A builder of belt-driven linear axes for packing and handling machines needs a compact drive for one axis: a servo motor with a right-angle gearbox, so that the motor lies along the machine instead of standing out from it. The drive bolts to the end block of the axis and turns its toothed belt. It must hold the load when power is off. The buyer keeps motors from two sources, so the motor must come off without opening the gearbox, and any motor with the same standard face must fit. Duty is intermittent, indoors, with frequent reversals and a mean speed under half the top speed. The gearbox is never regreased.

The maker builds drives. It machines, cuts gears, grinds, works sheet metal, winds and assembles, and has suppliers for castings, forgings, mouldings, extrusions, heat treatment, coatings and electronics.

| Need | Target or limit |
|---|---|
| Volume | 2,000 a year |
| Output torque | 8.7 Nm at standstill, 26 Nm peak |
| Output speed | 1,200 rpm |
| Holding torque, power off | 30 Nm |
| Shaft load | 750 N radial, 20 mm ahead of the mounting face; 1,000 N axial |
| Backlash at output | 15 arcmin at most |
| Size | 300 x 240 x 140 mm at most |
| Mass | 9 kg at most |
| Supply | 480 V three-phase servo amplifier with thermistor input; 24 V |
| Position signal | sine/cosine, absolute within one motor turn |
| Protection | IP41 |
| End block | 60 mm register, four M6 on a 70 mm circle |
| Belt | AT5, 32 mm wide, 100 mm a turn, centred 38.5 mm ahead of the face |
| Support at far end | 32 mm bearing seat, 57 to 64 mm ahead of the face |
| Motor face | 80 mm register, four M6 on a 100 mm circle, plain shaft 19 x 40 mm |
| Cables | M23, 8-pin power and 12-pin signal, plugged from above |

**Design reasoning**

**1. What the belt does to the shaft**

A belt travel of 100 mm a turn means a pitch radius of 15.9 mm. Holding 30 Nm therefore pulls the belt with 30 / 0.0159 = 1,890 N, far over the 750 N radial rating. The far-end bearing seat is thus part of the load path. The belt runs 22 mm from the tip bearing and 42.5 mm from the outer output bearing, so these take about 1,240 and 640 N, before belt pretension. The tip bearing's static rating of about 2.3 kN leaves some 1 kN there for pretension, which the buyer has yet to name. The 750 N case is kept for a shaft without that support.

**2. Reduce by five, after the corner**

Driving the belt 1:1 would need 8.7 Nm from the motor. At equal magnetic loading, the 35 mm stack would grow to about 164 mm and the unit to 400 mm. A 5:1 reduction needs 8.7 / (5 x 0.94) = 1.85 Nm at standstill, and 6,000 rpm at top speed.

The mitre pair comes first and the planetary stage second. In the other order the mitre gears would carry 30 Nm instead of 6. At equal tooth stress they grow by the cube root of five, from 41 to 70 mm over the tips, and the planetary stage lies along the motor as well, so the unit passes 300 mm. Their backlash would also reach the output undivided.

**3. A motor short enough to lie along the axis**

- The rotor is 44.8 mm over its band and 35 mm long. 1.86 Nm needs a shear of 1.86 / (2π x 0.0224² x 0.035) = 17 kPa, moderate for surface magnets.
- There are twelve slots and ten poles, with one coil on each tooth, which keeps the winding heads short. Ten 2.5 mm NdFeB magnets under a 0.4 mm band leave an air gap of 0.6 mm.
- Seventy welded laminations are themselves the motor's outside. A sleeve round them would add diameter and a thermal joint.
- Four M4 x 75 screws pull front shield, stack and rear shield onto the rear housing. Two dowels align the shields.
- At 3.1 A the torque constant is 0.6 Nm/A. Back-EMF at 6,000 rpm is 0.6 / √3 x 628 = 218 V, well within the 480 V supply.

**4. Plain shaft into a clamped hub**

A separate jaw coupling would put the whole 40 mm shaft ahead of the gearbox bearings. The motor face would move from 70 to at least 90 mm from the crossing, plus the coupling's spider and second half, and the unit would pass the 300 mm limit. Instead the shaft enters a hollow hub that runs inside the two 6005 bearings. One M5 screw squeezes a slit ring round it. At 8.3 Nm it pulls about 8.3 kN, and a cautious μFd = 0.1 x 8,300 x 0.019 gives 16 Nm against 6. An 8 mm hole in the adapter admits the key.

**5. Gears, and where the backlash goes**

- Mitre pair: module 2.5, 15 teeth, 6.5 mm face. 6 Nm at the 16.45 mm mean radius is 365 N. At 41 mm over the tips, the gears pass the housing's 42 mm throat.
- Planetary stage: module 0.7, with 18, 27 and 72 teeth and three planets. (18 + 72) / 3 is a whole number, so they space evenly. Each sun mesh carries 6 / 3 / 0.0063 = 317 N.
- Backlash at the output: mitre pair 2.2, planetary meshes 6.5 and needle play 2.2 arcmin, about 11 in all.
- Mitre gears, sun and planets are case-hardened 16MnCr5. The ring is tempered 42CrMo4, broached and not quenched afterwards, so it stays round.
- Shims beside the bearings set the mitre gears. The inner ones lie in the housing and are changed without pulling a gear.

**6. Output bearings and belt pulley**

Two 6005 bearings sit in the output flange, their centres 13.8 mm apart. Unsupported, 750 N loads the outer one with 750 x 37.8 / 13.8 = 2.1 kN, under its static rating of about 6.5 kN. One circlip between the outer rings takes thrust both ways. 1,000 N on the shaft's circlip groove is 23 MPa.

The pulley is shrunk on the 20 mm shaft with 0.03 mm interference. About 60 MPa over 33 mm of length holds some 150 Nm at a friction of 0.12. Its own journal carries a 6804 into the 32 mm seat.

**7. Holding the load from the motor's rear**

A brake on the output would need 30 Nm. On the motor shaft 6 Nm balances that, and a bought 24 V permanent-magnet brake fits inside the rear housing. The price is that keys, clamp and gears all stand between brake and load. The hollow-shaft encoder sits behind it on a steel plate.

The motor can hold only 8.7 Nm at standstill, so 30 Nm gives a hanging load 30 / 8.7 = 3.4 times what it needs. But a magnet brake weakens as it warms, and one with 6 Nm cold would miss the 30. The brake is therefore specified for 6 Nm at 120 °C, and motors from both sources must meet that. Before release, a brake maker has to confirm it for the size drawn. A larger brake has little room: 0.75 mm between its sleeve and the ribs of the rear housing, 1 mm between sleeve and earth lead, and 2.5 mm between its circlip and the encoder plate.

**8. Leads past turning parts**

Phase leads run from a ring-shaped board on the winding head, through a window in the rear shield and over the brake. An aramid sleeve keeps them off the armature. Service loops let each connector lift 40 mm while its contacts are latched. Earth has its own screw. Three thermistors, one in each phase, trip the amplifier at 140 °C.

**How the pieces are made at 2,000 a year**

- Shields and rear cover: die-cast A380. Their deep rooms and cored pockets repay a die. They need draft, and 0.5 mm of stock on turned faces.
- Angle housing and adapter: milled 6061. A casting would still need all the bores, registers and joint faces cut.
- Rear housing: a 6063 extrusion, whose ribs carry the encoder plate.
- Laminations: stamped. Winding formers: moulded PA6-GF30.
- Shafts, hub, carrier and output flange: turned, with steel bearing seats ground.
- Sun, planets and pulley: turned and hobbed. Mitre teeth: milled, then tumbled.
- Carrier plate and encoder plate: laser-cut, with holes finished by drilling or reaming.
- Bought: bearings, pins, seals, brake, encoder, connectors, magnets, wire and fasteners.

**Assembly and service**

1. Weld the stack, fit formers and liners, wind, then solder the board.
2. Press the rotor pack on its shaft, and glue and band the magnets.
3. Join front shield, stator, rotor and rear shield. Two M3 screws clamp them, so the brake gap can be shimmed to 0.2 mm in the open.
4. Add sleeve, rear housing, encoder, connectors and cover.
5. Fit sun shaft and input hub in the angle housing, and shim and grease them. Add clamp ring and adapter.
6. Build the carrier into the output flange, and add ring gear and pulley. Grease the stage, then bond and screw it on.
7. Slide in the motor, tighten the clamp, then the flange screws, and plug the hole.

A motor change reverses step 7 only. A circlip keeps the input gear on its hub meanwhile. But the brake leaves with the motor, and a hanging load would fall once the clamp is slack. The axis must get a carriage lock that holds at any height, sized with reserve for the 1,890 N belt pull and set before anyone loosens the clamp or reaches under the load; that costs the buyer a part. The clamp screw faces its hole only once in 100 / 5 = 20 mm of travel, so if the motor is dead, a hoist must take the load and move it there, with 24 V on the brake, before the lock is set. Changing an output bearing means pulling the shrunk pulley.

**Check against the brief**

| Target | Verdict |
|---|---|
| 2,000 a year | processes chosen for it; not costed |
| 8.7 / 26 Nm | 1.86 and 5.6 Nm x 5 x 0.94 = 8.7 and 26.3, a thin margin that rests on an estimated 94 % efficiency; that and winding temperature to be tested |
| 1,200 rpm | 6,000 / 5 = 1,200 by ratio; noise and heat to be tested |
| 30 Nm holding | 6 x 5 = 30 by the torque specified at 120 °C, with only gear friction as margin; not met until a brake of the size drawn is confirmed to give it (section 7); torque of the hot brake, and tip bearing under added belt pretension, to be tested |
| 750 N, 1,000 N | static load: met; life of the outer output bearing under both at once: about 110 million turns by its 11.9 kN rating, or 3,000 h at 600 rpm; the buyer has to say if that is enough; to be tested |
| 15 arcmin | 11 from nominal sizes; to be tested |
| Size | met, 272 x 211 x 125 mm of 300 x 240 x 140 |
| 9 kg | about 8 kg estimated; to be weighed |
| 480 V, 24 V | met by the ratings of power connector (630 V, 28 A for 12.4 A peak) and brake (24 V); insulation to be tested |
| Position signal | met by the sine/cosine encoder specified, absolute in one motor turn; five motor turns make one output turn, so the axis must home |
| IP41 | O-rings at rear housing, connectors and output flange, no motor shaft seal; to be tested |
| No regreasing | 30 g lifetime fill; to be tested |
| End block, belt, tip seat, motor face, cables | met: 60 mm register, four M6 on 70 mm; 20 AT5 teeth, 36 mm wide, centred at 38.5 mm; 32 mm bearing at 57 to 64 mm; 80 mm register, four M6 on 100 mm, 19 x 40 mm shaft; M23 on top, 8 and 12 pins |

Weak spots:

- Straight mitre teeth run at 10 m/s on grease at top speed. Their flanks are milled and tumbled, not lapped; sun and planets stay as hobbed. Fatigue of teeth and keys under frequent reversals has yet to be calculated.
- Copper loss at standstill is about 3 x 3.1² x 1.5 Ω = 43 W cold, in a small body. Hot copper loses more and the released brake adds 15 W, so the heat balance must be drawn up before release.
- Hub and motor shaft run as one line on four bearings. Play in the two registers allows 0.035 mm of offset. The bearing load and shaft bending from it must be worked out before release; if they are too high, the registers need a closer fit.
- The encoder can't see gearbox backlash.

The model that follows lacks the carriage lock, which has yet to be agreed with the buyer. I won't release the drive until the lock and the size of the brake are settled and the calculations named under the weak spots are done.

design.py (build123d, millimetres) builds the pieces and their assembly, and ends with product, the parts list, where each made piece names the folder of its shop programs. Its other words: bodies: what moves as one, the first standing still; joins: how the copies of a body hold; joints: a tree, each at 0 in the pose drawn; flexible: thin and springy; couples: gears, screws, belts and cables; cables: drawn only; order: each copy with the way it comes from, and how far; show: about six seconds of the product at work; stands: false if it is held, hung or bolted down; mounted: what a wall, door or bench holds; part_of: the larger machine; yearly: how many are made in a year; spec: the ratings, loads, sizes and flows of such a product; drives: what moves each axis; tools: tool points with their payload. Part 1 of 3:

FILE: design.py
"""Right-angle servo drive unit: brake motor, mitre stage, planetary stage 5:1 and pinion."""
import math

from build123d import *

# Round pieces are built about z. Rows of a turned contour are (diameter, up to z, chamfer).
# Stations (_X, _S) count from the point where the motor axis and the output axis cross.

# ---- Fits and standard parts
SHRINK, JOURNAL, PILOT_PLAY, PIN_GRIP = 0.03, 0.01, 0.04, 0.02  # on the diameter: shrink fit, bearing seat (k5), play of a pilot, under size of a pin's hole
REGISTER_PLAY, MOTOR_PLAY = 0.02, 0.03  # the two registers that centre the planetary stage; F7 bores for an IEC motor's j6 shaft and pilot
EDGE, LEAD = 0.3, 0.5  # broken edge, lead-in
PITCH = {2.5: 0.45, 3: 0.5, 4: 0.7, 5: 0.8, 6: 1}
CORE = {2.5: 2.05, 3: 2.5, 4: 3.3, 5: 4.2, 6: 5}
CLEAR = {2.5: 2.9, 3: 3.4, 4: 4.5, 5: 5.5, 6: 6.6}
CAP_HEAD = {3: (5.5, 2.5), 4: (7, 3), 5: (8.5, 4), 6: (10, 5)}  # ISO 4762: head, key
CAP_SCREWS = {"Adapter": (5, 20), "Clamp": (5, 20), "Ring": (4, 40), "Pinion": (6, 20), "Motor": (6, 25), "Tie": (4, 75),
              "Brake": (3, 8), "Plate": (4, 8), "Earth": (4, 8), "Encoder": (3, 16), "Carrier": (4, 25), "Stack": (3, 55)}  # thread, length
PAN_SCREWS, SUNK_SCREW = {"Cover": (3, 8), "Torque arm": (3, 4), "Power": (2.5, 8), "Signal": (2.5, 6)}, (4, 16)
LOCK_WASHER, LOCK_T = {3: (3.2, 7), 4: (4.3, 7)}, 0.5  # bore, outside
SCREW_FINISH = {"Pinion": "blackened steel", "Tie": "blackened steel"}
PAN_HEAD = {2.5: (5, 2.1), 3: (5.6, 2.4)}  # ISO 14583: head, height
STAR = {2.5: (2.4, 1.75), 3: (2.8, 2.05), 4: (3.95, 2.85)}  # ISO 10664 sockets T8, T10 and T20: over the points, between the lobes
BEARING = {6000: (10, 26, 8), 6004: (20, 42, 12), 6005: (25, 47, 12), 6202: (15, 35, 11), 6204: (20, 47, 14), 6804: (20, 32, 7)}
SEAL_T, SEAL_SET, SEAL_LIP = 0.6, 0.3, 0.35
SHAFT_CLIP = {12: (11.5, 1, 1.8, 3.3), 20: (19, 1.2, 2.6, 4), 25: (23.9, 1.2, 3, 4.4)}  # DIN 471: groove, thickness, back, lug
BORE_CLIP = {42: (44.5, 1.75, 4.1, 5.9), 47: (49.5, 1.75, 4.4, 6.4)}  # DIN 472
CLIP_PLAY = 0.1  # of a circlip in its groove; where it locates a shaft, it bears on the far flank and a shim fills the play
SHIM_BORE, SHIM_D, SHIM_T = 42, 47, 0.3  # the mitre gears pass through them
KEY_W, KEY_L, KEY_SEAT, KEYWAY_DEPTH = 4, 10, 2.5, 1.8  # DIN 6885 for a 12 mm shaft: depth in the shaft and in the hub
CORD, GLAND_W, GLAND_DEPTH = 1.5, 2, 1.15  # O-rings, squeezed 23 %
CENTRE_D = 4  # 60 degree centre holes
DOWEL_D = 4
LABEL_T = 0.15

# ---- Motor, outside
AXIS_H = 45
FRAME, ARM, ARM_R, GROOVE_R = 85, 54, 3, 6  # the cross-shaped section
FRONT_L, STACK_L, SHIELD_L, HOUSING_L, COVER_T = 22.5, 35, 17.5, 80, 7
MOTOR_X = 70
STACK_X = MOTOR_X + FRONT_L
SHIELD_X = STACK_X + STACK_L
HOUSING_X = SHIELD_X + SHIELD_L
COVER_X = HOUSING_X + HOUSING_L
FLANGE_T, FLANGE_R, RECESS_R = 12, 8, 1.5
MOTOR_PILOT_D, MOTOR_PILOT_L, MOTOR_PCD = 80, 3, 100  # IEC 60072 flange FF100
TIE_X, TIE_Y = 38.5, 23  # tie screws, and the cover screws in line with them
TIES = [(i * TIE_X, j * TIE_Y) for i in (1, -1) for j in (1, -1)]
DOWELS = [(TIE_Y, TIE_X), (-TIE_Y, -TIE_X)]
NOTCH_W, NOTCH_L, RELIEF = 8.4, 9, 0.8  # for the heads of the tie screws
EAR_T, EAR_R, EAR_BLEND = 2.5, 4.6, 1.5  # corners of the cover
SEAM_Z, SEAM_STEP, COVER_EDGE_R = 1.8, 0.2, 0.8  # the seam round its rim, and its outer edge
LAND_W, LAND_DEPTH = 31, 0.3  # milled seat of the connectors
POWER_X, SIGNAL_X = 178, 208.5
SOCKET_BASE, SOCKET_PITCH, SOCKET_THREAD = 25.7, 19.8, 23  # M23 x 1 flange receptacles
POWER_BASE_T, POWER_BODY_D, POWER_BODY_H, POWER_H = 4, 25.5, 21.5, 38
SIGNAL_BASE_T, SIGNAL_BODY_D, SIGNAL_BODY_H, SIGNAL_H = 2.6, 21.1, 7, 20.5

# ---- Motor castings, inside
STOCK, DRAFT, CORE_DRAFT, SWING = 0.5, 1, 2.5, 1.5 * FRAME
ROOM_D, END_WALL, HUB_WALL = 75.5, 4.5, 3.5
FRONT_BEARING_Z, FRONT_LIP_T, FRONT_LIP_D, FRONT_SHIM_BORE, HUB_BEVEL = 2, 1.5, 37, 30, 2.2
FRONT_CLIP_Z = FRONT_BEARING_Z - SHIM_T - BORE_CLIP[42][1]
REAR_BEARING_Z, REAR_LIP_D, WAVE_GAP = 7, 28, 1.5
WAVE_BORE, WAVE_D, WAVE_T, WAVE_H, WAVE_FREE, WAVES = 28.5, 34.4, 0.4, 1.7, 2.5, 3  # 50 N in its gap
SPIGOT_D, SPIGOT_L, GLAND_Z = 74, 4.5, 1
SHIELD_WALL, COVER_WALL, COVER_ROOM_D = 5.5, 3, 66
DOWEL_L, DOWEL_SEAT = 50, 7.5
LEAD_R, WINDOW_W, WINDOW_FROM, WINDOW_TO = 31.5, 5, 75, 120  # way of the leads
HOUSING_BORE, RIB_R, RIB_D, RIB_FROM, RIB_TO = 73, 33, 8.4, 14, 45
SOCKET_HOLE, SOCKET_GLAND, FLARE_DEPTH, FLARE = 18, 19.5, 8, 3.2  # the holes flare inward, so that no lead lies on an edge
BAY_L, BAY_W, BAY_R, BAY_WALL, CORED_D, CORED_DEPTH, CAST_R = 77, 36, 2, 3.5, 3.6, 10, 0.8  # cores from the stack side
POCKET_R, POCKET_W, POCKET_FROM, POCKET_TO, POCKET_DEPTH = 43, 3.2, 41, 60, 9.5  # cores from the flange face
STACK_SCREWS, STACK_CBORE, STACK_SEAT, STACK_TAP = [(-x, y) for x, y in DOWELS], 6, 3.5, 7  # clamp the rear shield before the housing goes on
SHOULDERS = TIES + DOWELS + STACK_SCREWS

# ---- Stator, 12 slots, and rotor, 10 poles
SHEET_T, SLOTS, POLES = 0.5, 12, 10
SHEETS = round(STACK_L / SHEET_T)
STATOR_BORE, TOOTH_W, SLOT_FROM, SLOT_TO, SLOT_MOUTH, SLOT_R = 46, 6.4, 24.5, 34.5, 2.4, 0.6
TOOTH_AT = 180 / SLOTS
PEG_R, PEG_D, PEG_L, PEG_PLAY = 35.6, 2, 2.5, 0.2  # pegs that locate the formers
FORMER_D, FORMER_BORE, FORMER_T, FORMER_H, FORMER_WALL = 73.6, 46.6, 1.5, 8, 1.4
POST_W, POST_H = 6, 6.5
CAP_FROM, CAP_TO, CAP_H, CAP_R, CAP_CORE = 24.2, 34.4, 3.8, 0.8, (6, 3.2, 2.2)  # rounded caps on the teeth, cored from below
PILLARS_AT, PILLAR_FROM, PILLAR_TO, PILLAR_W, PILLAR_H = (45, 165, 315), 33.5, 36.2, 2.4, 10.5  # unevenly spaced, so that disc and board go on one way only
BOARD_PEG_R, BOARD_PEG_D, BOARD_PEG_L = 34.5, 1.6, 2
LINER_T, LINER_L = 0.25, STACK_L + 2 * (CAP_H - CAP_R)  # 3 mm proud of the iron at each end
WEDGE_T, SEPARATOR_T, SEPARATOR_L = 0.8, 0.5, STACK_L + 2 * FORMER_H
COIL_FROM, COIL_TO, COIL_GAP = 25.6, 33.3, 1.05  # neighbours leave a lane of 2 mm for the winding needle
BARRIER_D, BARRIER_BORE, BARRIER_T, BARRIER_HOLE = 73, 54, 0.5, 5  # between winding head and board
BOARD_D, BOARD_BORE, BOARD_T, COIL_PAD_R = 72.6, 47, 1.6, 26
PHASE_AT, LEAD_HOLE = {"U": 75, "V": 90, "W": 105}, 1.6
PTC_AT, PTC_W, PTC_T, PTC_L, PTC_HOLE = 120, 4, 2, 12, 3.5
PTCS_AT = [PTC_AT + k * 120 for k in range(3)]  # in the slots of W, V and U
CORE_D, ROTOR_SEAT, MAGNET_T, MAGNET_ARC, BAND_T = 39, 22, 2.5, 33, 0.4
NUB_W, NUB_H, VENT_D, VENT_R = 0.9, 0.6, 4.5, 15.2  # magnet spacers, lightening holes
BALANCE_D, BALANCE_T = 43.5, 3

# ---- Brake and encoder
BRAKE_D, BRAKE_L, BRAKE_BORE, BRAKE_GAP, BRAKE_EAR_T, BRAKE_EAR_R, BRAKE_EAR_AT = 55, 24, 20, 0.2, 4, 32, 30
BRAKE_EAR_W, BRAKE_PILOT_L, POLE_GAP_FROM, POLE_GAP_TO = 7.5, 1.5, 35, 46
ARMATURE_L, ARMATURE_SEAT = 12.3, 12
ARMATURE_ROWS = [(53, 4, EDGE), (44, 4.6, 0), (50, 7.5, EDGE), (24, ARMATURE_L, LEAD)]
GAP_SHIM_D, GAP_SHIM_T = 18, 0.5  # DIN 988, before and behind the armature's hub
GUARD_Z, GUARD_L, GUARD_T, GUARD_PLAY = 14, 26, 0.5, 0.1  # sleeve up to the encoder plate, which keeps the leads off all that turns
BRAKE_X = HOUSING_X + SPIGOT_L
ARMATURE_X = BRAKE_X + BRAKE_L + BRAKE_GAP
PLATE_D, PLATE_T, PLATE_HOLE, PLATE_CUT_Y, PLATE_CUT_X, PLATE_LID_D = 73.6, 3, 20, 15, -18.5, 50
PLATE_X = HOUSING_X + RIB_TO
PLATE_SCREWS, EARTH_AT = (135, 225, 315), 45
ENCODER_D, ENCODER_FROM, ENCODER_TO, ENCODER_ROOM_D, ENCODER_ROOM_Z = 38, 3, 20, 34, 14
ENCODER_HUB, ENCODER_SEAT, ENCODER_HUB_Z, ENCODER_HUB_L = 12, 8, 1, 25
DISC_D, DISC_T, DISC_Z = 30, 1, 16
CHIP, CHIP_R, CHIPS_AT = (5, 8, 1.6), 13, (190, 270, 350)
PLUG_SIZE, PLUG_PITCH, PLUG_KEY, HEADER_WALL, HEADER_Y = (12, 6, 4), 1.25, 3, 1, 13.5
TORQUE_ARM_R, TORQUE_ARM_T, TORQUE_ARM_W = 24.5, 0.4, 14
ENCODER_X = PLATE_X + PLATE_T
PLUG_X = ENCODER_X + ENCODER_TO + BOARD_T + HEADER_WALL + PLUG_SIZE[2] / 2
LUG_T, LUG_L, LUG_EYE, LUG_HOLE, LUG_BARREL = 0.8, 14, 7.2, 4.3, 3.4  # earth terminal

# ---- Motor shaft, from its drive end
SHAFT_D, SHAFT_OUT, SHAFT_END_X = 19, 40, 209
SHAFT_X = MOTOR_X - SHAFT_OUT
SHAFT_L = SHAFT_END_X - SHAFT_X
SHAFT_FRONT = SHAFT_OUT + FRONT_BEARING_Z
SHAFT_REAR = SHIELD_X + REAR_BEARING_Z - SHAFT_X
SHAFT_BRAKE = ARMATURE_X - SHAFT_X
SHAFT_KEY_Z = SHAFT_BRAKE + ARMATURE_L / 2
SHAFT_TAP = 9
SHAFT_ROWS = [(SHAFT_D, SHAFT_OUT - 1, 1), (20 + JOURNAL, SHAFT_FRONT + BEARING[6004][2], EDGE), (26, STACK_X - BALANCE_T - SHAFT_X, EDGE),
              (ROTOR_SEAT + SHRINK, SHIELD_X + BALANCE_T + LEAD - SHAFT_X, LEAD), (19, SHAFT_REAR, EDGE), (15 + JOURNAL, SHAFT_REAR + BEARING[6202][2] + 1, EDGE),
              (14.5, SHAFT_BRAKE - GAP_SHIM_T, 0), (ARMATURE_SEAT - JOURNAL, SHAFT_BRAKE + ARMATURE_L + 3.5, EDGE), (ENCODER_SEAT - JOURNAL, SHAFT_L, LEAD)]

# ---- Angle stage
BOX, BOX_BEVEL, BOX_CORNER = 80, 8, 4
BOX_IN_X, BOX_OUT_S = 50, 44
ADAPTER, ADAPTER_CORNER_D = 90, 114
ADAPTER_T = MOTOR_X - BOX_IN_X
# Inside it
REGISTER_D, IN_PILOT_L, OUT_PILOT_L, RECESS_PLAY = 58, 5, 10, 0.5
ADAPTER_BORE, ADAPTER_PCD, ADAPTER_SEAT, ADAPTER_CBORE, ADAPTER_TAP = 54, 68, 10, 9.5, 12
BEVEL_M, BEVEL_Z, BEVEL_FACE, BEVEL_PLAY, TIP_RELIEF = 2.5, 15, 6.5, 0.06, 0.02
BEVEL_BACK, BEVEL_BORE, BEVEL_HUB, BEVEL_GRIP = 26, 12, 32, 0.015  # keyed and lightly shrunk on; the rim over the keyway is a tooth's depth
BEVEL_CONE = BEVEL_M * BEVEL_Z / math.sqrt(2)
BEVEL_TOE = 1 - BEVEL_FACE / BEVEL_CONE
BEVEL_KEY_Z = BEVEL_BACK - KEY_L / 2 - 0.1
IN_CLIP_X = BEVEL_BACK + 2 * BEARING[6005][2] + SHIM_T
THROAT_D, ROOM_S = 42, -22  # room for the mitre gears
SUN_BEARING_S, TAIL_BEARING_S, TAIL_FLOAT, TAIL_RELIEF_D, TAIL_RELIEF = 27.5, -31, 0.6, 22, 2
OUT_CLIP_S = SUN_BEARING_S + BEARING[6204][2] + SHIM_T
NOSE_X, CLAMP_X, CLAMP_W, CLAMP_D, CLAMP_BORE = 13, 54, 11, 44, 24
CLAMP_SCREW_Y, CLAMP_SEAT_X, CLAMP_CBORE, SLIT_W = 14, 9.5, 9, 1.6
POISE_D, POISE_R, POISE_AT = 5.2, 17, (-90, -116)  # balancing holes
HUB_L = CLAMP_X + CLAMP_W - NOSE_X
HUB_WINDOW_D, HUB_WINDOW_OFF, HUB_SLIT_L = 7.5, 1.1, 14  # off centre, so that the screw keeps the ring within 0.4 of its shoulder
HUB_WINDOW_Z = CLAMP_X + CLAMP_W / 2 - HUB_WINDOW_OFF - NOSE_X
HUB_ROWS = [(BEVEL_BORE + BEVEL_GRIP, BEVEL_BACK - NOSE_X, LEAD), (25 + JOURNAL, IN_CLIP_X - SHIM_T - NOSE_X, EDGE), (30, CLAMP_X - NOSE_X, EDGE), (CLAMP_BORE - 0.02, HUB_L, EDGE)]
HUB_BORE_ROWS = [(0, SHAFT_X - 1 - NOSE_X, 0), (SHAFT_D + MOTOR_PLAY, HUB_L, LEAD)]
CLAMP_ROWS, CLAMP_BORE_ROWS = [(CLAMP_D, CLAMP_W, LEAD)], [(CLAMP_BORE, CLAMP_W, LEAD)]
ACCESS_D, BUNG_L, BUNG_GRIP, BUNG_RIM, BUNG_WALL = 8, 6, 0.4, 1, 1.2  # hole and plug for the clamp's key

# ---- Planetary stage
GEAR_D, RING_L, OUT_FLANGE_T = 80, 42, 15
OUT_PILOT_D, OUT_PILOT_H, OUT_PCD, OUT_TAP = 60, 3, 70, 10  # output face of a size 80 planetary gearbox
RADIAL_Z, RADIAL_SINK, SUNK_HEAD = 5.5, 0.3, 9  # countersunk screws into the angle housing
FLANGE_S = BOX_OUT_S + RING_L
FACE_S = FLANGE_S + OUT_FLANGE_T
# Inside it
MODULE, SUN_Z, PLANET_Z, PLANETS, BACKLASH = 0.7, 18, 27, 3, 0.015  # backlash: taken off each gear's teeth; with mitre pair and needles, 11 arcmin at the output
RING_Z = SUN_Z + 2 * PLANET_Z
RATIO = 1 + RING_Z / SUN_Z
ORBIT = MODULE * (SUN_Z + PLANET_Z) / 2
PIN_D, PIN_L, THRUST_D, THRUST_T, NEEDLE_D, NEEDLE_PLAY = 6, 24, 12, 0.5, 2, 0.01  # h5 pins in G6 bores
PLANET_S, PLANET_W, PLANET_BORE, PLANET_PLAY = 54.9, 13, PIN_D + 2 * NEEDLE_D + NEEDLE_PLAY, 0.1
CHEEK_D, CHEEK_T, CHEEK_HOLE = 42, 3, 16  # carrier plate
CHEEK_S = PLANET_S - PLANET_PLAY - THRUST_T - CHEEK_T
CARRIER_S = PLANET_S + PLANET_W + PLANET_PLAY + THRUST_T
SPACER_D, SPACER_L = 8, CARRIER_S - CHEEK_S - CHEEK_T  # posts between carrier and plate, which set the planets' end float
SPACER_ROWS, SPACER_BORE_ROWS = [(SPACER_D, SPACER_L, EDGE)], [(CLEAR[4], SPACER_L, EDGE)]
RING_PCD, RING_SCREW_AT, RING_DOWEL_AT, RING_CBORE, RING_SEAT, RING_TAP = 69, 22.5, 67.5, 7.5, 10, 9.5
RING_TEETH_L, RING_DOWEL_L = 15, 12
FLANGE_SPIGOT_L = 9
OUT_BEARING_S = FACE_S + OUT_PILOT_H - 1 - BEARING[6005][2]
MID_SHIM_D, MID_SHIM_T = 35, 1.8  # DIN 988, between the inner rings: a little thicker than the circlip between the outer rings
MID_CLIP_S = OUT_BEARING_S - BORE_CLIP[47][1]
INNER_BEARING_S = OUT_BEARING_S - MID_SHIM_T - BEARING[6005][2]
OUT_CLIP_AT = -70
PINION_S, OUT_SHAFT_D, OUT_SHAFT_L, OUT_SHAFT_TAP = 106.5, 20, 40, 16
CARRIER_L = FACE_S + OUT_SHAFT_L - CARRIER_S
CARRIER_ROWS = [(44, 8, LEAD), (30, INNER_BEARING_S - CARRIER_S, 0), (25 + JOURNAL, PINION_S - CARRIER_S, EDGE), (OUT_SHAFT_D + SHRINK, CARRIER_L, 1)]
SUN_L = PLANET_S + PLANET_W - TAIL_BEARING_S
SUN_TEETH_Z = SUN_L - PLANET_W - 0.5
SUN_ROWS = [(10 + JOURNAL, BEARING[6000][2], LEAD), (11.6, NOSE_X - TAIL_BEARING_S, 0), (BEVEL_BORE + BEVEL_GRIP, BEVEL_BACK - TAIL_BEARING_S, EDGE), (25, SUN_BEARING_S - TAIL_BEARING_S, EDGE),
            (20 + JOURNAL, OUT_CLIP_S - SHIM_T - TAIL_BEARING_S, LEAD), (10.6, SUN_TEETH_Z, 0),
            (MODULE * (SUN_Z + 2), SUN_TEETH_Z + 1, 0), (MODULE * (SUN_Z + 2), SUN_L, EDGE)]
PLANET_ROWS, PLANET_BORE_ROWS = [(MODULE * (PLANET_Z + 2), PLANET_W, EDGE)], [(PLANET_BORE, PLANET_W, 0.2)]
RING_ROWS = [(GEAR_D, RING_L, EDGE)]
RING_TEETH_Z = OUT_PILOT_L + RECESS_PLAY
RING_BORE_ROWS = [(REGISTER_D, RING_TEETH_Z, LEAD), (MODULE * (RING_Z - 2), RING_TEETH_Z + RING_TEETH_L, 0), (REGISTER_D, RING_L, 0.8)]
OUT_FLANGE_L = FLANGE_SPIGOT_L + OUT_FLANGE_T + OUT_PILOT_H
OUT_FLANGE_ROWS = [(REGISTER_D - REGISTER_PLAY, FLANGE_SPIGOT_L, LEAD), (GEAR_D, FLANGE_SPIGOT_L + OUT_FLANGE_T, LEAD), (OUT_PILOT_D - 0.02, OUT_FLANGE_L, LEAD)]
OUT_FLANGE_BORE_ROWS = [(47, OUT_FLANGE_L, LEAD)]
OUT_GLAND_Z = 3
BALANCE_ROWS, BALANCE_BORE_ROWS = [(BALANCE_D, BALANCE_T, EDGE)], [(ROTOR_SEAT, BALANCE_T, EDGE)]

# ---- Pinion: a pulley for a 32 mm AT5 toothed belt (ISO 17396), with a journal for the tip bearing
PINION_Z, BELT_PITCH, BELT_CORD = 20, 5, 0.61  # the belt's cords run so far over the tips
PINION_D = PINION_Z * BELT_PITCH / math.pi - 2 * BELT_CORD
GROOVE_FLOOR, GROOVE_DEPTH, GROOVE_ANGLE, GROOVE_ROOT_R = 2.6, 1.1, 50, 0.3  # the narrow groove for servo axes: 0.1 of play on the belt's 2.5 mm tooth
NECK_D, NECK_L, TEETH_L, TIP_HOLE = 26, 15, 36, 11
TIP_Z = NECK_L + TEETH_L + 0.5
PINION_L = TIP_Z + BEARING[6804][2]
PINION_BORE_L, PINION_WEB = FACE_S + OUT_SHAFT_L + 1.5 - PINION_S, 6
PINION_ROWS = [(NECK_D, NECK_L, LEAD), (PINION_D, NECK_L + TEETH_L, 0), (23, TIP_Z, 0), (20 + JOURNAL, PINION_L, EDGE)]
PINION_BORE_ROWS = [(OUT_SHAFT_D, PINION_BORE_L, LEAD), (CLEAR[6], PINION_BORE_L + PINION_WEB, 0), (TIP_HOLE, PINION_L, EDGE)]

UP = (Align.CENTER, Align.CENTER, Align.MIN)
DOWN = (Align.CENTER, Align.CENTER, Align.MAX)
AHEAD = (Align.CENTER, Align.MIN, Align.CENTER)
FLIP = Rot(180, 0, 0)


# ---------------------------------------------------------------- Sketches and common features
def polar(r, angle):
    return r * math.cos(math.radians(angle)), r * math.sin(math.radians(angle))


def circle_of(d, count=4, start=45):
    return [polar(d / 2, start + k * 360 / count) for k in range(count)]


def slope(height, angle):
    return height * math.tan(math.radians(angle))


def contour(rows, inside=False):
    """The (r, z) corners of a stepped outside or bore from z = 0, with its outer corners chamfered; a low step is all chamfer."""
    points, out = [], -1 if inside else 1
    for k, (d, z1, c) in enumerate(rows):
        r, z0 = d / 2, rows[k - 1][1] if k else 0
        steps = [out * (d - rows[j][0]) / 2 if 0 <= j < len(rows) else d for j in (k - 1, k + 1)]
        first, last = [0 if not c or step <= 0 else c if step > c + 0.25 else step for step in steps]
        points += [(r - out * first, z0), (r, z0 + first), (r, z1 - last), (r - out * last, z1)]
    return [p for p, before in zip(points, [None, *points]) if not before or math.dist(p, before) > 1e-6]


def section(points):
    """A half section through (r, z) corners, to revolve about z."""
    with BuildSketch(Plane.XZ) as half:
        with BuildLine():
            Polyline(*points, close=True)
        make_face()
    return half.sketch


def turned(rows, bore_rows=None):
    return section(contour(rows) + contour(bore_rows or [(0, rows[-1][1], 0)], inside=True)[::-1])


def band(d0, d1, z, width):
    """The half section of a plain ring or groove."""
    return section([(d0 / 2, z), (d1 / 2, z), (d1 / 2, z + width), (d0 / 2, z + width)])


def drilled(d, depth):
    Cylinder(d / 2, depth, align=DOWN, mode=Mode.SUBTRACT)


def tapped(size, depth, pitches=3):
    """A blind thread, drilled some pitches deeper."""
    drilled(size, depth)
    drilled(CORE[size], depth + pitches * PITCH[size])


def countersunk(d, angle=90):
    Cone(0, d / 2, d / 2 / slope(1, angle / 2), align=DOWN, mode=Mode.SUBTRACT)


def keyseat(shaft_d, z):
    """The outline of a DIN 6885 A seat on the +x side of a shaft, at its floor."""
    with BuildSketch(Plane.YZ.offset(shaft_d / 2 - KEY_SEAT)) as seat:
        with Locations((0, z)):
            SlotOverall(KEY_L, KEY_W, rotation=90)
    return seat.sketch


def flank(module, teeth, thinning, radii):
    """(r, half the tooth's angle) along a 20 degree involute, which runs radially under its base circle."""
    pitch_r, pressure = module * teeth / 2, math.radians(20)
    base = pitch_r * math.cos(pressure)
    half = (math.pi * module / 2 - thinning) / (2 * pitch_r) + math.tan(pressure) - pressure
    return [(r, math.degrees(half - math.tan(a := math.acos(min(base / r, 1))) + a)) for r in radii]


def toothed(module, teeth, thinning, root_d, tip_d):
    """The outline of a spur gear with a tooth on +x."""
    foot = max(root_d / 2, module * teeth / 2 * math.cos(math.radians(20)))
    side = flank(module, teeth, thinning, (foot, (foot + tip_d / 2) / 2, tip_d / 2))
    step, low = 360 / teeth, side[0][1]
    with BuildLine() as tooth:
        for way in (-1, 1):
            ThreePointArc(*[polar(r, way * a) for r, a in side])
            if foot > root_d / 2:
                Line(polar(root_d / 2, way * low), polar(foot, way * low))
        ThreePointArc(*[polar(tip_d / 2, way * side[-1][1]) for way in (-1, 0, 1)])
        ThreePointArc(*[polar(root_d / 2, a) for a in (low, step / 2, step - low)])
    with BuildSketch() as gear:
        make_face([edge.rotate(Axis.Z, k * step) for k in range(teeth) for edge in tooth.edges()])
        if foot > root_d / 2:
            fillet([v for v in gear.vertices() if Vector(v).length < root_d / 2 + 0.01], 0.3 * module)
    return gear.sketch


def tooth_gaps(module, teeth, thinning, tip_d, z):
    """What the hob takes from a blank, as a sketch at height z."""
    with BuildSketch(Plane.XY.offset(z)) as gaps:
        Circle(tip_d / 2 + 1)
        add(toothed(module, teeth, thinning, module * (teeth - 2.5), tip_d + 0.1), mode=Mode.SUBTRACT)
    return gaps.sketch


def cross(z=0, size=FRAME):
    """The motor's section: a square with its corners recessed for the flange screws."""
    with BuildSketch(Plane.XY.offset(z)) as outline:
        Rectangle(size, ARM)
        Rectangle(ARM, size)
        corners = outline.vertices().sort_by_distance((0, 0, 0))
        fillet(corners[:4], GROOVE_R)
        fillet([v for v in outline.vertices() if Vector(v).length > FRAME / 2 + GROOVE_R], ARM_R)
    return outline.sketch


def slot_corners(inset=0):
    """A winding slot on +x, between teeth with parallel sides."""
    side = lambda x: slope(x, TOOTH_AT) - (TOOTH_W / 2 + inset) / math.cos(math.radians(TOOTH_AT))
    near, far = SLOT_FROM + inset, SLOT_TO - inset
    return [(near, -side(near)), (far, -side(far)), (far, side(far)), (near, side(near))]


def stator_slots():
    with BuildSketch() as slot:
        Polygon(*slot_corners(), align=None)
        fillet(slot.vertices(), SLOT_R)
        with Locations((STATOR_BORE / 2, 0)):
            Rectangle(4, SLOT_MOUTH)
    with BuildSketch() as slots:
        with PolarLocations(0, SLOTS):
            add(slot.sketch)
    return slots.sketch


# ---------------------------------------------------------------- Motor
def bays(plane):
    """Corners of an end shield's room, which keep its wall even under the four arms."""
    with BuildSketch(plane) as corners:
        with PolarLocations(0, 2, 0, 180):
            RectangleRounded(BAY_L, BAY_W, BAY_R)
        Circle(ROOM_D / 2 - 3, mode=Mode.SUBTRACT)
    return corners.sketch


def arcs_at(builder, z, r=None):
    """The round edges at height z, or those of one radius among them."""
    return builder.edges().filter_by(GeomType.CIRCLE).filter_by_position(Axis.Z, z - 0.01, z + 0.01).filter_by(lambda e: r is None or abs(e.radius - r) < 1)


def cored(d, depth):
    Cone(d / 2 - slope(depth, CORE_DRAFT), d / 2, depth, align=DOWN, mode=Mode.SUBTRACT)


def front_shield_casting():
    """Parted at the back of the flange, with stock on the faces that are turned."""
    bore, hub_end = BEARING[6004][1], FRONT_BEARING_Z + BEARING[6004][2] + FRONT_LIP_T
    nose, floor, top = -MOTOR_PILOT_L - STOCK, END_WALL - MOTOR_PILOT_L, FRONT_L + STOCK
    seat_end = hub_end - FRONT_LIP_T - STOCK
    with BuildPart() as recesses:
        with Locations((0, 0, FLANGE_T)):
            Box(2 * FRAME, 2 * FRAME, FRONT_L, align=UP)
        extrude(cross(FLANGE_T, FRAME + 2 * EDGE), amount=FRONT_L, taper=DRAFT, mode=Mode.SUBTRACT)
        fillet(recesses.faces().sort_by(Axis.Z)[0].inner_wires()[0].edges(), RECESS_R)
    with BuildPart() as casting:
        with BuildSketch(Plane.XY.offset(FLANGE_T)) as flange:
            RectangleRounded(FRAME, FRAME, FLANGE_R)
        extrude(amount=-FLANGE_T - STOCK, taper=DRAFT)
        extrude(flange.sketch, amount=top - FLANGE_T, taper=DRAFT)
        add(recesses.part, mode=Mode.SUBTRACT)
        with Locations((0, 0, nose)):
            Cone(MOTOR_PILOT_D / 2 + STOCK, MOTOR_PILOT_D / 2 + STOCK + slope(MOTOR_PILOT_L, CORE_DRAFT), MOTOR_PILOT_L, align=UP)
        # Room for the winding head round the bearing hub, and the cored bearing seat
        room = section([(0, top), (0, hub_end), (bore / 2 + HUB_WALL - HUB_BEVEL, hub_end), (bore / 2 + HUB_WALL, hub_end - HUB_BEVEL), (bore / 2 + HUB_WALL + slope(hub_end - floor, CORE_DRAFT), floor),
                        (ROOM_D / 2 - slope(top - floor, CORE_DRAFT), floor), (ROOM_D / 2, top)])
        revolve(room, Axis.Z, mode=Mode.SUBTRACT)
        fillet(arcs_at(casting, floor), 1.5)
        with Locations((0, 0, nose)):
            Cone(bore / 2 - STOCK, bore / 2 - STOCK - slope(seat_end - nose, CORE_DRAFT), seat_end - nose, align=UP, mode=Mode.SUBTRACT)
        fillet(arcs_at(casting, seat_end), CAST_R)
        # Notches for the heads of the tie screws, and the shallow relief between them
        with BuildSketch(Plane.XY.offset(-STOCK)):
            with Locations(*[(x + math.copysign(NOTCH_W / 2, x), y) for x, y in TIES]):
                SlotCenterToCenter(NOTCH_W, NOTCH_W)
        extrude(amount=NOTCH_L + STOCK, taper=CORE_DRAFT, mode=Mode.SUBTRACT)
        with BuildSketch(Plane.XY.offset(-STOCK)):
            with GridLocations(FRAME + 8 - 2 * RELIEF, 0, 2, 1):
                Rectangle(8, 2 * TIE_Y)
        extrude(amount=NOTCH_L + STOCK, taper=DRAFT, mode=Mode.SUBTRACT)
        with Locations(*[Pos(x, y, -STOCK) * FLIP for x, y in circle_of(MOTOR_PCD)]):
            cored(CLEAR[6] - 0.3, FLANGE_T + STOCK)
        # Heavy places are cored out from both joint faces
        extrude(bays(Plane.XY.offset(top)), amount=BAY_WALL - top, taper=CORE_DRAFT, mode=Mode.SUBTRACT)
        with Locations(*[(x, y, top) for x, y in TIES + DOWELS]):
            cored(CORED_D, CORED_DEPTH + STOCK)
        with BuildSketch(Plane.XY.offset(-STOCK)):
            SlotArc(Edge.make_circle(POCKET_R, start_angle=POCKET_FROM, end_angle=POCKET_TO), POCKET_W)
            mirror(about=Plane.YZ)
            mirror(about=Plane.XZ)
        extrude(amount=POCKET_DEPTH + STOCK, taper=CORE_DRAFT, mode=Mode.SUBTRACT)
        fillet(arcs_at(casting, POCKET_DEPTH) + arcs_at(casting, FRONT_L - CORED_DEPTH), CAST_R)
    return casting.part


FRONT_BORE_ROWS = [(BEARING[6004][1], MOTOR_PILOT_L + FRONT_BEARING_Z + BEARING[6004][2], LEAD), (FRONT_LIP_D, MOTOR_PILOT_L + FRONT_L, 0)]
FRONT_PILOT_ROWS = [(MOTOR_PILOT_D, MOTOR_PILOT_L, LEAD), (SWING, MOTOR_PILOT_L + FRONT_L, 0)]


def make_front_shield():
    groove, clip_t = BORE_CLIP[42][:2]
    with BuildPart() as shield:
        add(front_shield_casting())
        revolve(turned(FRONT_PILOT_ROWS, FRONT_BORE_ROWS).moved(Pos(0, 0, -MOTOR_PILOT_L)), Axis.Z, mode=Mode.INTERSECT)
        revolve(band(FRONT_LIP_D, groove, FRONT_CLIP_Z, clip_t + CLIP_PLAY), Axis.Z, mode=Mode.SUBTRACT)
        with Locations(*[(x, y, FLANGE_T) for x, y in circle_of(MOTOR_PCD)]):
            drilled(CLEAR[6], FLANGE_T)
        with Locations(*[(x, y, FRONT_L) for x, y in TIES]):
            drilled(CLEAR[4], FRONT_L)
        with Locations(*[(x, y, FRONT_L) for x, y in STACK_SCREWS]):
            tapped(3, STACK_TAP)
        with Locations(*[(x, y, FRONT_L) for x, y in DOWELS]):
            drilled(DOWEL_D - 0.2, DOWEL_SEAT + 1.2)
            drilled(DOWEL_D - PIN_GRIP, DOWEL_SEAT + 0.5)
            countersunk(DOWEL_D + 2 * EDGE)
    return shield.part


def make_stator_lamination():
    with BuildPart() as sheet:
        with BuildSketch():
            add(cross())
            Circle(STATOR_BORE / 2, mode=Mode.SUBTRACT)
            add(stator_slots(), mode=Mode.SUBTRACT)
            with Locations(*TIES):
                Circle(CLEAR[4] / 2, mode=Mode.SUBTRACT)
            with Locations(*STACK_SCREWS):
                Circle(CLEAR[3] / 2, mode=Mode.SUBTRACT)
            with Locations(*DOWELS):
                Circle(DOWEL_D / 2 + 0.05, mode=Mode.SUBTRACT)
            with PolarLocations(PEG_R, 2, TOOTH_AT):
                Circle((PEG_D + PEG_PLAY) / 2, mode=Mode.SUBTRACT)
        extrude(amount=SHEET_T)
    return sheet.part


def cap_cores():
    """Where the cores under the former's caps stand."""
    return PolarLocations((COIL_FROM + COIL_TO) / 2, SLOTS, TOOTH_AT)


def make_winding_former():
    """Insulates one end of the stack. The wire runs over rounded caps, between posts and rim; three pillars carry the board, and their pegs centre it."""
    rim, rise = FORMER_D / 2, FORMER_H - FORMER_T
    with BuildPart() as cap:
        with BuildSketch(Plane.XY.offset(FORMER_T)):
            with Locations((CAP_FROM, 0)):
                Rectangle(CAP_TO - CAP_FROM, TOOTH_W, align=(Align.MIN, Align.CENTER))
        extrude(amount=CAP_H - FORMER_T, taper=DRAFT)
        fillet(cap.edges().group_by(Axis.Z)[-1].filter_by(Axis.X), CAP_R)
    with BuildPart() as former:
        with BuildSketch():
            Circle(rim)
            Circle(FORMER_BORE / 2, mode=Mode.SUBTRACT)
            add(stator_slots(), mode=Mode.SUBTRACT)
        extrude(amount=FORMER_T)
        revolve(section([(rim, FORMER_T), (rim - slope(rise, DRAFT), FORMER_H), (rim - FORMER_WALL + slope(rise, DRAFT), FORMER_H), (rim - FORMER_WALL, FORMER_T)]), Axis.Z)
        fillet(arcs_at(former, FORMER_T, rim - FORMER_WALL).sort_by(SortBy.LENGTH)[-1], 0.4)
        with BuildSketch(Plane.XY.offset(FORMER_T)):
            with PolarLocations((FORMER_BORE + FORMER_WALL) / 2 + 0.05, SLOTS, TOOTH_AT):
                Rectangle(FORMER_WALL - 0.1, POST_W)
        extrude(amount=POST_H - FORMER_T, taper=DRAFT)
        with PolarLocations(0, SLOTS, TOOTH_AT):
            add(cap.part)
        with BuildSketch():
            with cap_cores():
                RectangleRounded(*CAP_CORE[:2], 0.5)
        extrude(amount=CAP_CORE[2], taper=DRAFT, mode=Mode.SUBTRACT)
        with BuildSketch(Plane.XY.offset(FORMER_T)):
            with Locations(*[Rot(0, 0, a) * Pos(PILLAR_FROM, 0) for a in PILLARS_AT]):
                Rectangle(PILLAR_TO - PILLAR_FROM, PILLAR_W, align=(Align.MIN, Align.CENTER))
        extrude(amount=PILLAR_H - FORMER_T, taper=DRAFT)
        with Locations(*[(*polar(BOARD_PEG_R, a), PILLAR_H) for a in PILLARS_AT]):
            Cone(BOARD_PEG_D / 2, BOARD_PEG_D / 2 - slope(BOARD_PEG_L, CORE_DRAFT), BOARD_PEG_L, align=UP)
        with PolarLocations(PEG_R, 2, TOOTH_AT):
            Cone(PEG_D / 2 - slope(PEG_L, DRAFT), PEG_D / 2, PEG_L, align=DOWN)
    return former.part


def make_slot_liner():
    with BuildPart() as liner:
        with BuildSketch():
            Polygon(*slot_corners(), align=None)
            fillet(vertices(), SLOT_R)
            Polygon(*slot_corners(LINER_T), align=None, mode=Mode.SUBTRACT)
            with Locations((SLOT_FROM, 0)):
                Rectangle(2, SLOT_MOUTH, mode=Mode.SUBTRACT)
        extrude(amount=LINER_L)
    return liner.part


def make_slot_wedge():
    """Shuts the slot's mouth, and laps the lips of the liner."""
    near, half = slot_corners(LINER_T)[-1]
    with BuildPart() as wedge:
        with Locations((near, 0, 0)):
            Box(WEDGE_T, 2 * half, LINER_L, align=(Align.MIN, Align.CENTER, Align.MIN))
    return wedge.part


def make_phase_separator():
    """Stands between coils of two phases, from wedge to liner and up to the top of both winding heads."""
    near = SLOT_FROM + LINER_T + WEDGE_T
    with BuildPart() as separator:
        with Locations((near, 0, 0)):
            Box(SLOT_TO - LINER_T - near, SEPARATOR_T, SEPARATOR_L, align=(Align.MIN, Align.CENTER, Align.MIN))
    return separator.part


def barrier_outline():
    with BuildSketch() as outline:
        Circle(BARRIER_D / 2)
        with Locations(*[Rot(0, 0, a) * Pos(PILLAR_FROM - PEG_PLAY, 0) for a in PILLARS_AT]):
            RectangleRounded(BARRIER_HOLE, PILLAR_W + 2 * PEG_PLAY, 0.5, align=(Align.MIN, Align.CENTER), mode=Mode.SUBTRACT)
    return outline.sketch


def make_insulating_disc():
    """Lies on the former's rim, between the winding head and the board's solder joints."""
    with BuildPart() as disc:
        with BuildSketch():
            add(barrier_outline())
            Circle(BARRIER_BORE / 2, mode=Mode.SUBTRACT)
            with Locations(*[polar(LEAD_R, a) for a in PTCS_AT]):
                Circle(BARRIER_HOLE / 2, mode=Mode.SUBTRACT)
        extrude(amount=BARRIER_T)
    return disc.part


def coil_build(r):
    """How thick the winding lies on its tooth at that radius."""
    return slope(r, TOOTH_AT) - COIL_GAP - TOOTH_W / 2 - LINER_T


def make_coil():
    """55 turns round the tooth on +x; the origin is the middle of the stack."""
    width, length = TOOTH_W + 2 * LINER_T, STACK_L + 2 * CAP_H
    with BuildPart() as coil:
        for r in (COIL_FROM, COIL_TO):
            with BuildSketch(Plane.YZ.offset(r)):
                RectangleRounded(width + 2 * coil_build(r), length + 2 * coil_build(r) - 0.6, coil_build(r))
        loft()
        with BuildSketch(Plane.YZ):
            RectangleRounded(width, length, CAP_R)
        extrude(amount=FRAME / 2, mode=Mode.SUBTRACT)
    return coil.part


def make_connection_board():
    with BuildPart() as board:
        with BuildSketch():
            Circle(BOARD_D / 2)
            Circle(BOARD_BORE / 2, mode=Mode.SUBTRACT)
            with Locations(polar(LEAD_R, PTC_AT)):
                Circle(PTC_HOLE / 2, mode=Mode.SUBTRACT)
            with Locations(*[polar(LEAD_R, a) for a in PHASE_AT.values()]):
                Circle(LEAD_HOLE / 2, mode=Mode.SUBTRACT)
            with Locations(*[polar(BOARD_PEG_R, a) for a in PILLARS_AT]):
                Circle((BOARD_PEG_D + PEG_PLAY) / 2, mode=Mode.SUBTRACT)
        extrude(amount=BOARD_T)
    return board.part


def make_ptc():
    """A sensor in its double sleeve, which lies between the two coils of one phase."""
    with BuildPart() as sensor:
        Box(PTC_W, PTC_T, PTC_L, align=UP)
    return sensor.part


SHIELD_TOP = SHIELD_L + SPIGOT_L
SHIELD_HUB_Z = REAR_BEARING_Z - 1
SHIELD_SEAT_Z = REAR_BEARING_Z + BEARING[6202][2] + WAVE_GAP
SHIELD_ROWS = [(SWING, SHIELD_L, 0), (SPIGOT_D - PILOT_PLAY, SHIELD_TOP, LEAD)]
SHIELD_BORE_ROWS = [(BEARING[6202][1], SHIELD_SEAT_Z - SHIELD_HUB_Z, LEAD), (REAR_LIP_D, SHIELD_TOP - SHIELD_HUB_Z, 0)]


def rear_shield_casting():
    """Parted at the face toward the stack."""
    bore, floor, top = BEARING[6202][1], SHIELD_TOP - SHIELD_WALL, SHIELD_TOP + STOCK
    hub, seat_end = bore / 2 + HUB_WALL, SHIELD_SEAT_Z - STOCK
    with BuildPart() as casting:
        extrude(cross(-STOCK), amount=SHIELD_L + 2 * STOCK, taper=DRAFT)
        with Locations((0, 0, top)):
            Cone(SPIGOT_D / 2 + STOCK + slope(SPIGOT_L, CORE_DRAFT), SPIGOT_D / 2 + STOCK, SPIGOT_L, align=DOWN)
        # Room for winding head and board, the bearing hub and the window for the leads
        room = section([(0, -STOCK), (ROOM_D / 2, -STOCK), (ROOM_D / 2 - slope(floor, CORE_DRAFT), floor - 3), (ROOM_D / 2 - slope(floor, CORE_DRAFT) - 3, floor),
                        (hub + slope(floor - SHIELD_HUB_Z, CORE_DRAFT) + 1, floor), (hub + slope(floor - SHIELD_HUB_Z, CORE_DRAFT), floor - 1), (hub, SHIELD_HUB_Z), (bore / 2 - STOCK, SHIELD_HUB_Z),
                        (bore / 2 - STOCK - slope(seat_end - SHIELD_HUB_Z, CORE_DRAFT), seat_end), (0, seat_end)])
        revolve(room, Axis.Z, mode=Mode.SUBTRACT)
        fillet(arcs_at(casting, seat_end) + arcs_at(casting, SHIELD_L + STOCK, SPIGOT_D / 2 + STOCK), CAST_R)
        with BuildSketch(Plane.XY.offset(top)):
            SlotArc(Edge.make_circle(LEAD_R, start_angle=WINDOW_FROM, end_angle=WINDOW_TO), WINDOW_W)
        extrude(amount=floor - top - 0.5, taper=CORE_DRAFT, mode=Mode.SUBTRACT)
        extrude(bays(Plane.XY.offset(-STOCK)), amount=SHIELD_L - BAY_WALL + STOCK, taper=CORE_DRAFT, mode=Mode.SUBTRACT)
        with Locations(*SHOULDERS), Locations(Pos(0, 0, -STOCK) * FLIP, Pos(0, 0, SHIELD_L + STOCK)):
            cored(CORED_D, SHIELD_L / 2 + STOCK)
    return casting.part


def make_rear_shield():
    with BuildPart() as shield:
        add(rear_shield_casting())
        revolve(turned(SHIELD_ROWS), Axis.Z, mode=Mode.INTERSECT)
        revolve(section([(0, 0), *contour(SHIELD_BORE_ROWS, inside=True), (0, SHIELD_TOP - SHIELD_HUB_Z)]).moved(Pos(0, 0, SHIELD_HUB_Z)), Axis.Z, mode=Mode.SUBTRACT)
        revolve(band(SPIGOT_D - 2 * GLAND_DEPTH, SPIGOT_D, SHIELD_L + GLAND_Z, GLAND_W), Axis.Z, mode=Mode.SUBTRACT)
        with Locations(*[(x, y, SHIELD_L) for x, y in TIES]):
            drilled(CLEAR[4], SHIELD_L)
        with Locations(*[(x, y, SHIELD_L) for x, y in STACK_SCREWS]):
            drilled(CLEAR[3], SHIELD_L)
            drilled(STACK_CBORE, STACK_SEAT)
        with Locations(*[(x, y, SHIELD_L) for x, y in DOWELS]):
            drilled(DOWEL_D + 0.02, SHIELD_L)
        with Locations(*[Location((x, y, 0), (180, 0, 0)) for x, y in DOWELS]):
            countersunk(DOWEL_D + 2 * EDGE)
        with Locations(*[(x, y, SHIELD_TOP) for x, y in circle_of(2 * BRAKE_EAR_R, 3, BRAKE_EAR_AT)]):
            drilled(3, SHIELD_WALL + 1)
    return shield.part


def housing_profile():
    """The extrusion: four ribs in its bore carry the encoder plate and the earth screw."""
    with BuildSketch() as room:
        Circle(HOUSING_BORE / 2)
        with PolarLocations(RIB_R + RIB_D / 2, 4, 45):
            SlotCenterToCenter(RIB_D, RIB_D, mode=Mode.SUBTRACT)
        fillet([v for v in room.vertices() if Vector(v).length > HOUSING_BORE / 2 - 0.1 and abs(v.Y) > 1], 1.5)
    with BuildSketch() as profile:
        add(cross())
        add(room.sketch, mode=Mode.SUBTRACT)
    return profile.sketch


TIE_TAP = MOTOR_X + NOTCH_L + CAP_SCREWS["Tie"][1] - HOUSING_X + 1.5
COVER_TAP, RIB_TAP = 7, 9
SOCKET_TAPS, SOCKET_RUN_OUT = {POWER_X: 4.7, SIGNAL_X: 4.1}, 2  # blind, since they lie outside the seals
SOCKET_SCREWS = [(i * SOCKET_PITCH / 2, j * SOCKET_PITCH / 2) for i in (1, -1) for j in (1, -1)]
SOCKET_Y = FRAME / 2 - LAND_DEPTH
HOUSING_BORE_ROWS = [(SPIGOT_D, RIB_FROM, 0.8), (2 * RIB_R - RIB_D - 1, RIB_TO, 0), (SPIGOT_D, HOUSING_L, 0.8)]


def make_rear_housing():
    land = Plane((0, SOCKET_Y, 0), x_dir=(1, 0, 0), z_dir=(0, 1, 0))
    with BuildPart() as housing:
        extrude(housing_profile(), amount=HOUSING_L)
        revolve(section([(0, 0), *contour(HOUSING_BORE_ROWS, inside=True), (0, HOUSING_L)]), Axis.Z, mode=Mode.SUBTRACT)
        with Locations((0, FRAME / 2, 0)):
            Box(LAND_W, 2 * LAND_DEPTH, HOUSING_L, align=UP, mode=Mode.SUBTRACT)
        for x, depth in SOCKET_TAPS.items():
            with Locations(land), Locations((0, HOUSING_X - x)):
                drilled(SOCKET_HOLE, FLARE_DEPTH)
                countersunk(SOCKET_HOLE + 2 * EDGE)
                with Locations((0, 0, -FLARE_DEPTH)):
                    Cone(SOCKET_HOLE / 2 + FLARE, SOCKET_HOLE / 2, FLARE, align=UP, mode=Mode.SUBTRACT)
                with Locations(*SOCKET_SCREWS):
                    tapped(2.5, depth, SOCKET_RUN_OUT)
        with Locations(*[Location((x, y, 0), (180, 0, 0)) for x, y in TIES]):
            tapped(4, TIE_TAP)
        with Locations(*[(x, y, HOUSING_L) for x, y in TIES]):
            tapped(3, COVER_TAP)
        with Locations(*[(x, y, RIB_TO) for x, y in circle_of(2 * RIB_R)]):
            tapped(4, RIB_TAP)
    return housing.part


COVER_ROWS = [(SPIGOT_D - PILOT_PLAY, SPIGOT_L, LEAD), (SWING, SPIGOT_L + COVER_T + 1, 0)]


def cover_casting():
    """Parted at the joint face."""
    depth = COVER_T - COVER_WALL + SPIGOT_L + STOCK
    with BuildSketch(Plane.XY.offset(SEAM_Z)) as wall:
        offset(cross(), -SEAM_STEP)
    with BuildSketch(Plane.XY.offset(EAR_T)) as crown:
        offset(cross(), -SEAM_STEP - slope(EAR_T - SEAM_Z, 1.5 * DRAFT))
        with Locations(*[(x + math.copysign(EAR_R, x), y + math.copysign(EAR_R, y)) for x, y in TIES]):
            RectangleRounded(4 * EAR_R, 4 * EAR_R, EAR_R, mode=Mode.SUBTRACT)
        offset(amount=-EAR_BLEND)
        offset(amount=EAR_BLEND)
    with BuildPart() as casting:
        extrude(cross(-STOCK), amount=SEAM_Z + STOCK, taper=1.5 * DRAFT)
        extrude(wall.sketch, amount=EAR_T - SEAM_Z, taper=1.5 * DRAFT)
        extrude(crown.sketch, amount=COVER_T - EAR_T, taper=CORE_DRAFT)
        fillet(casting.edges().group_by(Axis.Z)[-1], COVER_EDGE_R)
        # Hollow spigot
        with Locations((0, 0, -SPIGOT_L - STOCK)):
            Cone(SPIGOT_D / 2 + STOCK, SPIGOT_D / 2 + STOCK + slope(SPIGOT_L, CORE_DRAFT), SPIGOT_L, align=UP)
            Cone(COVER_ROOM_D / 2, COVER_ROOM_D / 2 - slope(depth, 2 * CORE_DRAFT), depth, align=UP, mode=Mode.SUBTRACT)
        fillet(arcs_at(casting, COVER_T - COVER_WALL), 1.5)
        fillet(arcs_at(casting, -STOCK, SPIGOT_D / 2 + STOCK), CAST_R)
    return casting.part

def make_rear_cover():
    with BuildPart() as cover:
        add(cover_casting())
        revolve(turned(COVER_ROWS).moved(Pos(0, 0, -SPIGOT_L)), Axis.Z, mode=Mode.INTERSECT)
        revolve(band(SPIGOT_D - 2 * GLAND_DEPTH, SPIGOT_D, -GLAND_Z - GLAND_W, GLAND_W), Axis.Z, mode=Mode.SUBTRACT)
        with Locations(*[(x, y, EAR_T) for x, y in TIES]):
            drilled(CLEAR[3], EAR_T)
    return cover.part


def plate_outline():
    """A disc, cut away at the top for the leads and the earth screw; its middle covers the end of the lead guard."""
    with BuildSketch() as outline:
        Circle(PLATE_D / 2)
        with Locations((PLATE_CUT_X, PLATE_CUT_Y)):
            Rectangle(PLATE_D, PLATE_D, align=Align.MIN, mode=Mode.SUBTRACT)
        Circle(PLATE_LID_D / 2)
        fillet([v for v in outline.vertices() if v.Y > 1], 2)
    return outline.sketch


def make_encoder_plate():
    with BuildPart() as plate:
        extrude(plate_outline(), amount=PLATE_T)
        with Locations((0, 0, PLATE_T)):
            drilled(PLATE_HOLE, PLATE_T)
            with Locations(*[polar(RIB_R, a) for a in PLATE_SCREWS]):
                drilled(CLEAR[4], PLATE_T)
            with PolarLocations(TORQUE_ARM_R, 2):
                drilled(3, PLATE_T)
    return plate.part


SHAFT_GROOVES = [(20, SHAFT_FRONT - SHAFT_CLIP[20][1] - CLIP_PLAY), (ARMATURE_SEAT, SHAFT_BRAKE + ARMATURE_L + GAP_SHIM_T - CLIP_PLAY)]


def make_motor_shaft():
    """The seat of laminations and balance rings has a straight knurl, drawn plain"""
    with BuildPart() as shaft:
        revolve(turned(SHAFT_ROWS), Axis.Z)
        for size, z in SHAFT_GROOVES:
            revolve(band(SHAFT_CLIP[size][0], size + 1, z, SHAFT_CLIP[size][1] + CLIP_PLAY), Axis.Z, mode=Mode.SUBTRACT)
        extrude(keyseat(ARMATURE_SEAT, SHAFT_KEY_Z), amount=KEY_W, mode=Mode.SUBTRACT)
        with Locations(Rot(180, 0, 0)):
            countersunk(CENTRE_D, 60)
        with Locations((0, 0, SHAFT_L)):
            countersunk(CENTRE_D, 60)
            tapped(3, SHAFT_TAP)
    return shaft.part


def rotor_outline():
    """Nubs on the rim space the magnets."""
    with BuildSketch() as outline:
        Circle(CORE_D / 2)
        with PolarLocations(CORE_D / 2, POLES, 180 / POLES):
            RectangleRounded(2 * NUB_H, NUB_W, 0.3)
    return outline.sketch


def make_rotor_lamination():
    with BuildPart() as sheet:
        with BuildSketch():
            add(rotor_outline())
            Circle(ROTOR_SEAT / 2, mode=Mode.SUBTRACT)
            with PolarLocations(VENT_R, POLES // 2):
                Circle(VENT_D / 2, mode=Mode.SUBTRACT)
        extrude(amount=SHEET_T)
    return sheet.part


def make_balance_ring():
    with BuildPart() as ring:
        revolve(turned(BALANCE_ROWS, BALANCE_BORE_ROWS), Axis.Z)
    return ring.part


def make_magnet():
    with BuildPart() as magnet:
        revolve(band(CORE_D + 0.06, CORE_D + 2 * MAGNET_T, 0, STACK_L).rotate(Axis.Z, -MAGNET_ARC / 2), Axis.Z, MAGNET_ARC)
    return magnet.part


def make_brake_body():
    """Yoke with coil, magnet ring and pole faces; its pilot centres it in the rear shield."""
    with BuildPart() as body:
        revolve(turned([(REAR_LIP_D - PILOT_PLAY, BRAKE_PILOT_L, EDGE), (BRAKE_D, BRAKE_PILOT_L + BRAKE_L, 0)]).moved(Pos(0, 0, -BRAKE_PILOT_L)), Axis.Z)
        with BuildSketch():
            with PolarLocations(BRAKE_EAR_R - BRAKE_EAR_W / 2, 3, BRAKE_EAR_AT):
                SlotCenterToCenter(BRAKE_EAR_W, BRAKE_EAR_W)
        extrude(amount=BRAKE_EAR_T)
        revolve(band(POLE_GAP_FROM, POLE_GAP_TO, BRAKE_L - LEAD, LEAD), Axis.Z, mode=Mode.SUBTRACT)
        with Locations((0, 0, BRAKE_L)):
            drilled(BRAKE_BORE, BRAKE_L + BRAKE_PILOT_L)
            with PolarLocations(BRAKE_EAR_R, 3, BRAKE_EAR_AT):
                drilled(CLEAR[3], BRAKE_L)
    return body.part


def make_brake_armature():
    """Armature, diaphragm spring and keyed hub, drawn released."""
    with BuildPart() as armature:
        revolve(turned(ARMATURE_ROWS, [(ARMATURE_SEAT, ARMATURE_L, EDGE)]), Axis.Z)
        Box(ARMATURE_SEAT / 2 + KEYWAY_DEPTH, KEY_W, ARMATURE_L, align=(Align.MIN, Align.CENTER, Align.MIN), mode=Mode.SUBTRACT)
    return armature.part


def make_encoder_case():
    """Case with its bearings, light source and sheet torque arm."""
    knee, toe, heel, t = ENCODER_D / 2 + 1.5, TORQUE_ARM_R + 4.5, ENCODER_FROM + 2, TORQUE_ARM_T
    with BuildPart() as case:
        with BuildSketch(Plane.XZ):
            Polygon((0, heel), (0, heel - t), (knee - t, heel - t), (knee - t, 0), (toe, 0), (toe, t), (knee, t), (knee, heel), align=None)
            mirror(about=Plane.YZ)
        extrude(amount=TORQUE_ARM_W / 2, both=True)
        revolve(turned([(ENCODER_D, ENCODER_TO - ENCODER_FROM, EDGE)]).moved(Pos(0, 0, ENCODER_FROM)), Axis.Z)
        with Locations((0, 0, ENCODER_TO)):
            drilled(ENCODER_ROOM_D, ENCODER_TO - ENCODER_ROOM_Z)
            drilled(ENCODER_HUB + 0.1, ENCODER_TO)
            with PolarLocations(TORQUE_ARM_R, 2):
                drilled(CLEAR[3], ENCODER_TO)
    return case.part


def make_encoder_board():
    """Closes the case; the receiver looks down on the code disc, and a keyed header faces the connector."""
    wide, long, high = PLUG_SIZE
    with BuildPart() as board:
        revolve(band(ENCODER_HUB + 2, ENCODER_D, 0, BOARD_T), Axis.Z)
        with Locations(*[Location((*polar(CHIP_R, a), BOARD_T), (0, 0, a)) for a in CHIPS_AT], Location((0, -CHIP_R, -CHIP[2]), (0, 0, 90))):
            Box(*CHIP, align=UP)
        with Locations((0, HEADER_Y, BOARD_T + HEADER_WALL + high / 2)):
            Box(wide + 2 * HEADER_WALL, long, high + 2 * HEADER_WALL)
            Box(wide, long, high, align=AHEAD, mode=Mode.SUBTRACT)
            Box(PLUG_KEY, long, high, align=(Align.CENTER, Align.MIN, Align.MIN), mode=Mode.SUBTRACT)
    return board.part


def make_encoder_hub():
    with BuildPart() as hub:
        revolve(turned([(ENCODER_HUB, ENCODER_HUB_L, EDGE)], [(ENCODER_SEAT, SHAFT_END_X - ENCODER_X - ENCODER_HUB_Z, EDGE), (CLEAR[3], ENCODER_HUB_L, 0)]), Axis.Z)
    return hub.part


def make_encoder_plug():
    wide, long, high = PLUG_SIZE
    with BuildPart() as plug:
        Box(wide + 2 * PIN_GRIP, long, high, align=AHEAD)
        Box(PLUG_KEY - 0.2, long, high / 2 + HEADER_WALL, align=(Align.CENTER, Align.MIN, Align.MIN))
    return plug.part


def make_earth_lug():
    with BuildPart() as lug:
        with BuildSketch():
            Circle(LUG_EYE / 2)
            Rectangle(LUG_L, LUG_BARREL, align=(Align.MIN, Align.CENTER))
            Circle(LUG_HOLE / 2, mode=Mode.SUBTRACT)
        extrude(amount=LUG_T)
        with Locations(Location((LUG_L / 2, 0, (LUG_BARREL + LUG_T) / 2), (0, 90, 0))):
            Cylinder(LUG_BARREL / 2, LUG_L / 2, align=UP)
    return lug.part


SOCKET_NECK, SOCKET_BORE, SOCKET_MOUTH, SOCKET_CORNER, SCALLOP_R, SCALLOP_BLEND = 21, 17, 19.6, 2.6, 3.4, 2
CREST_R, LIP_R, RIDGE, NECK_W = SOCKET_THREAD / 2 - 0.1, SOCKET_THREAD / 2 - 0.6, 0.12, CORD + 0.2
POWER_THREAD, SIGNAL_THREAD = (24, 32), (13.5, 19.5)  # from, to
THREAD_FLATS = 21.9  # two flats break the thread along the die's parting
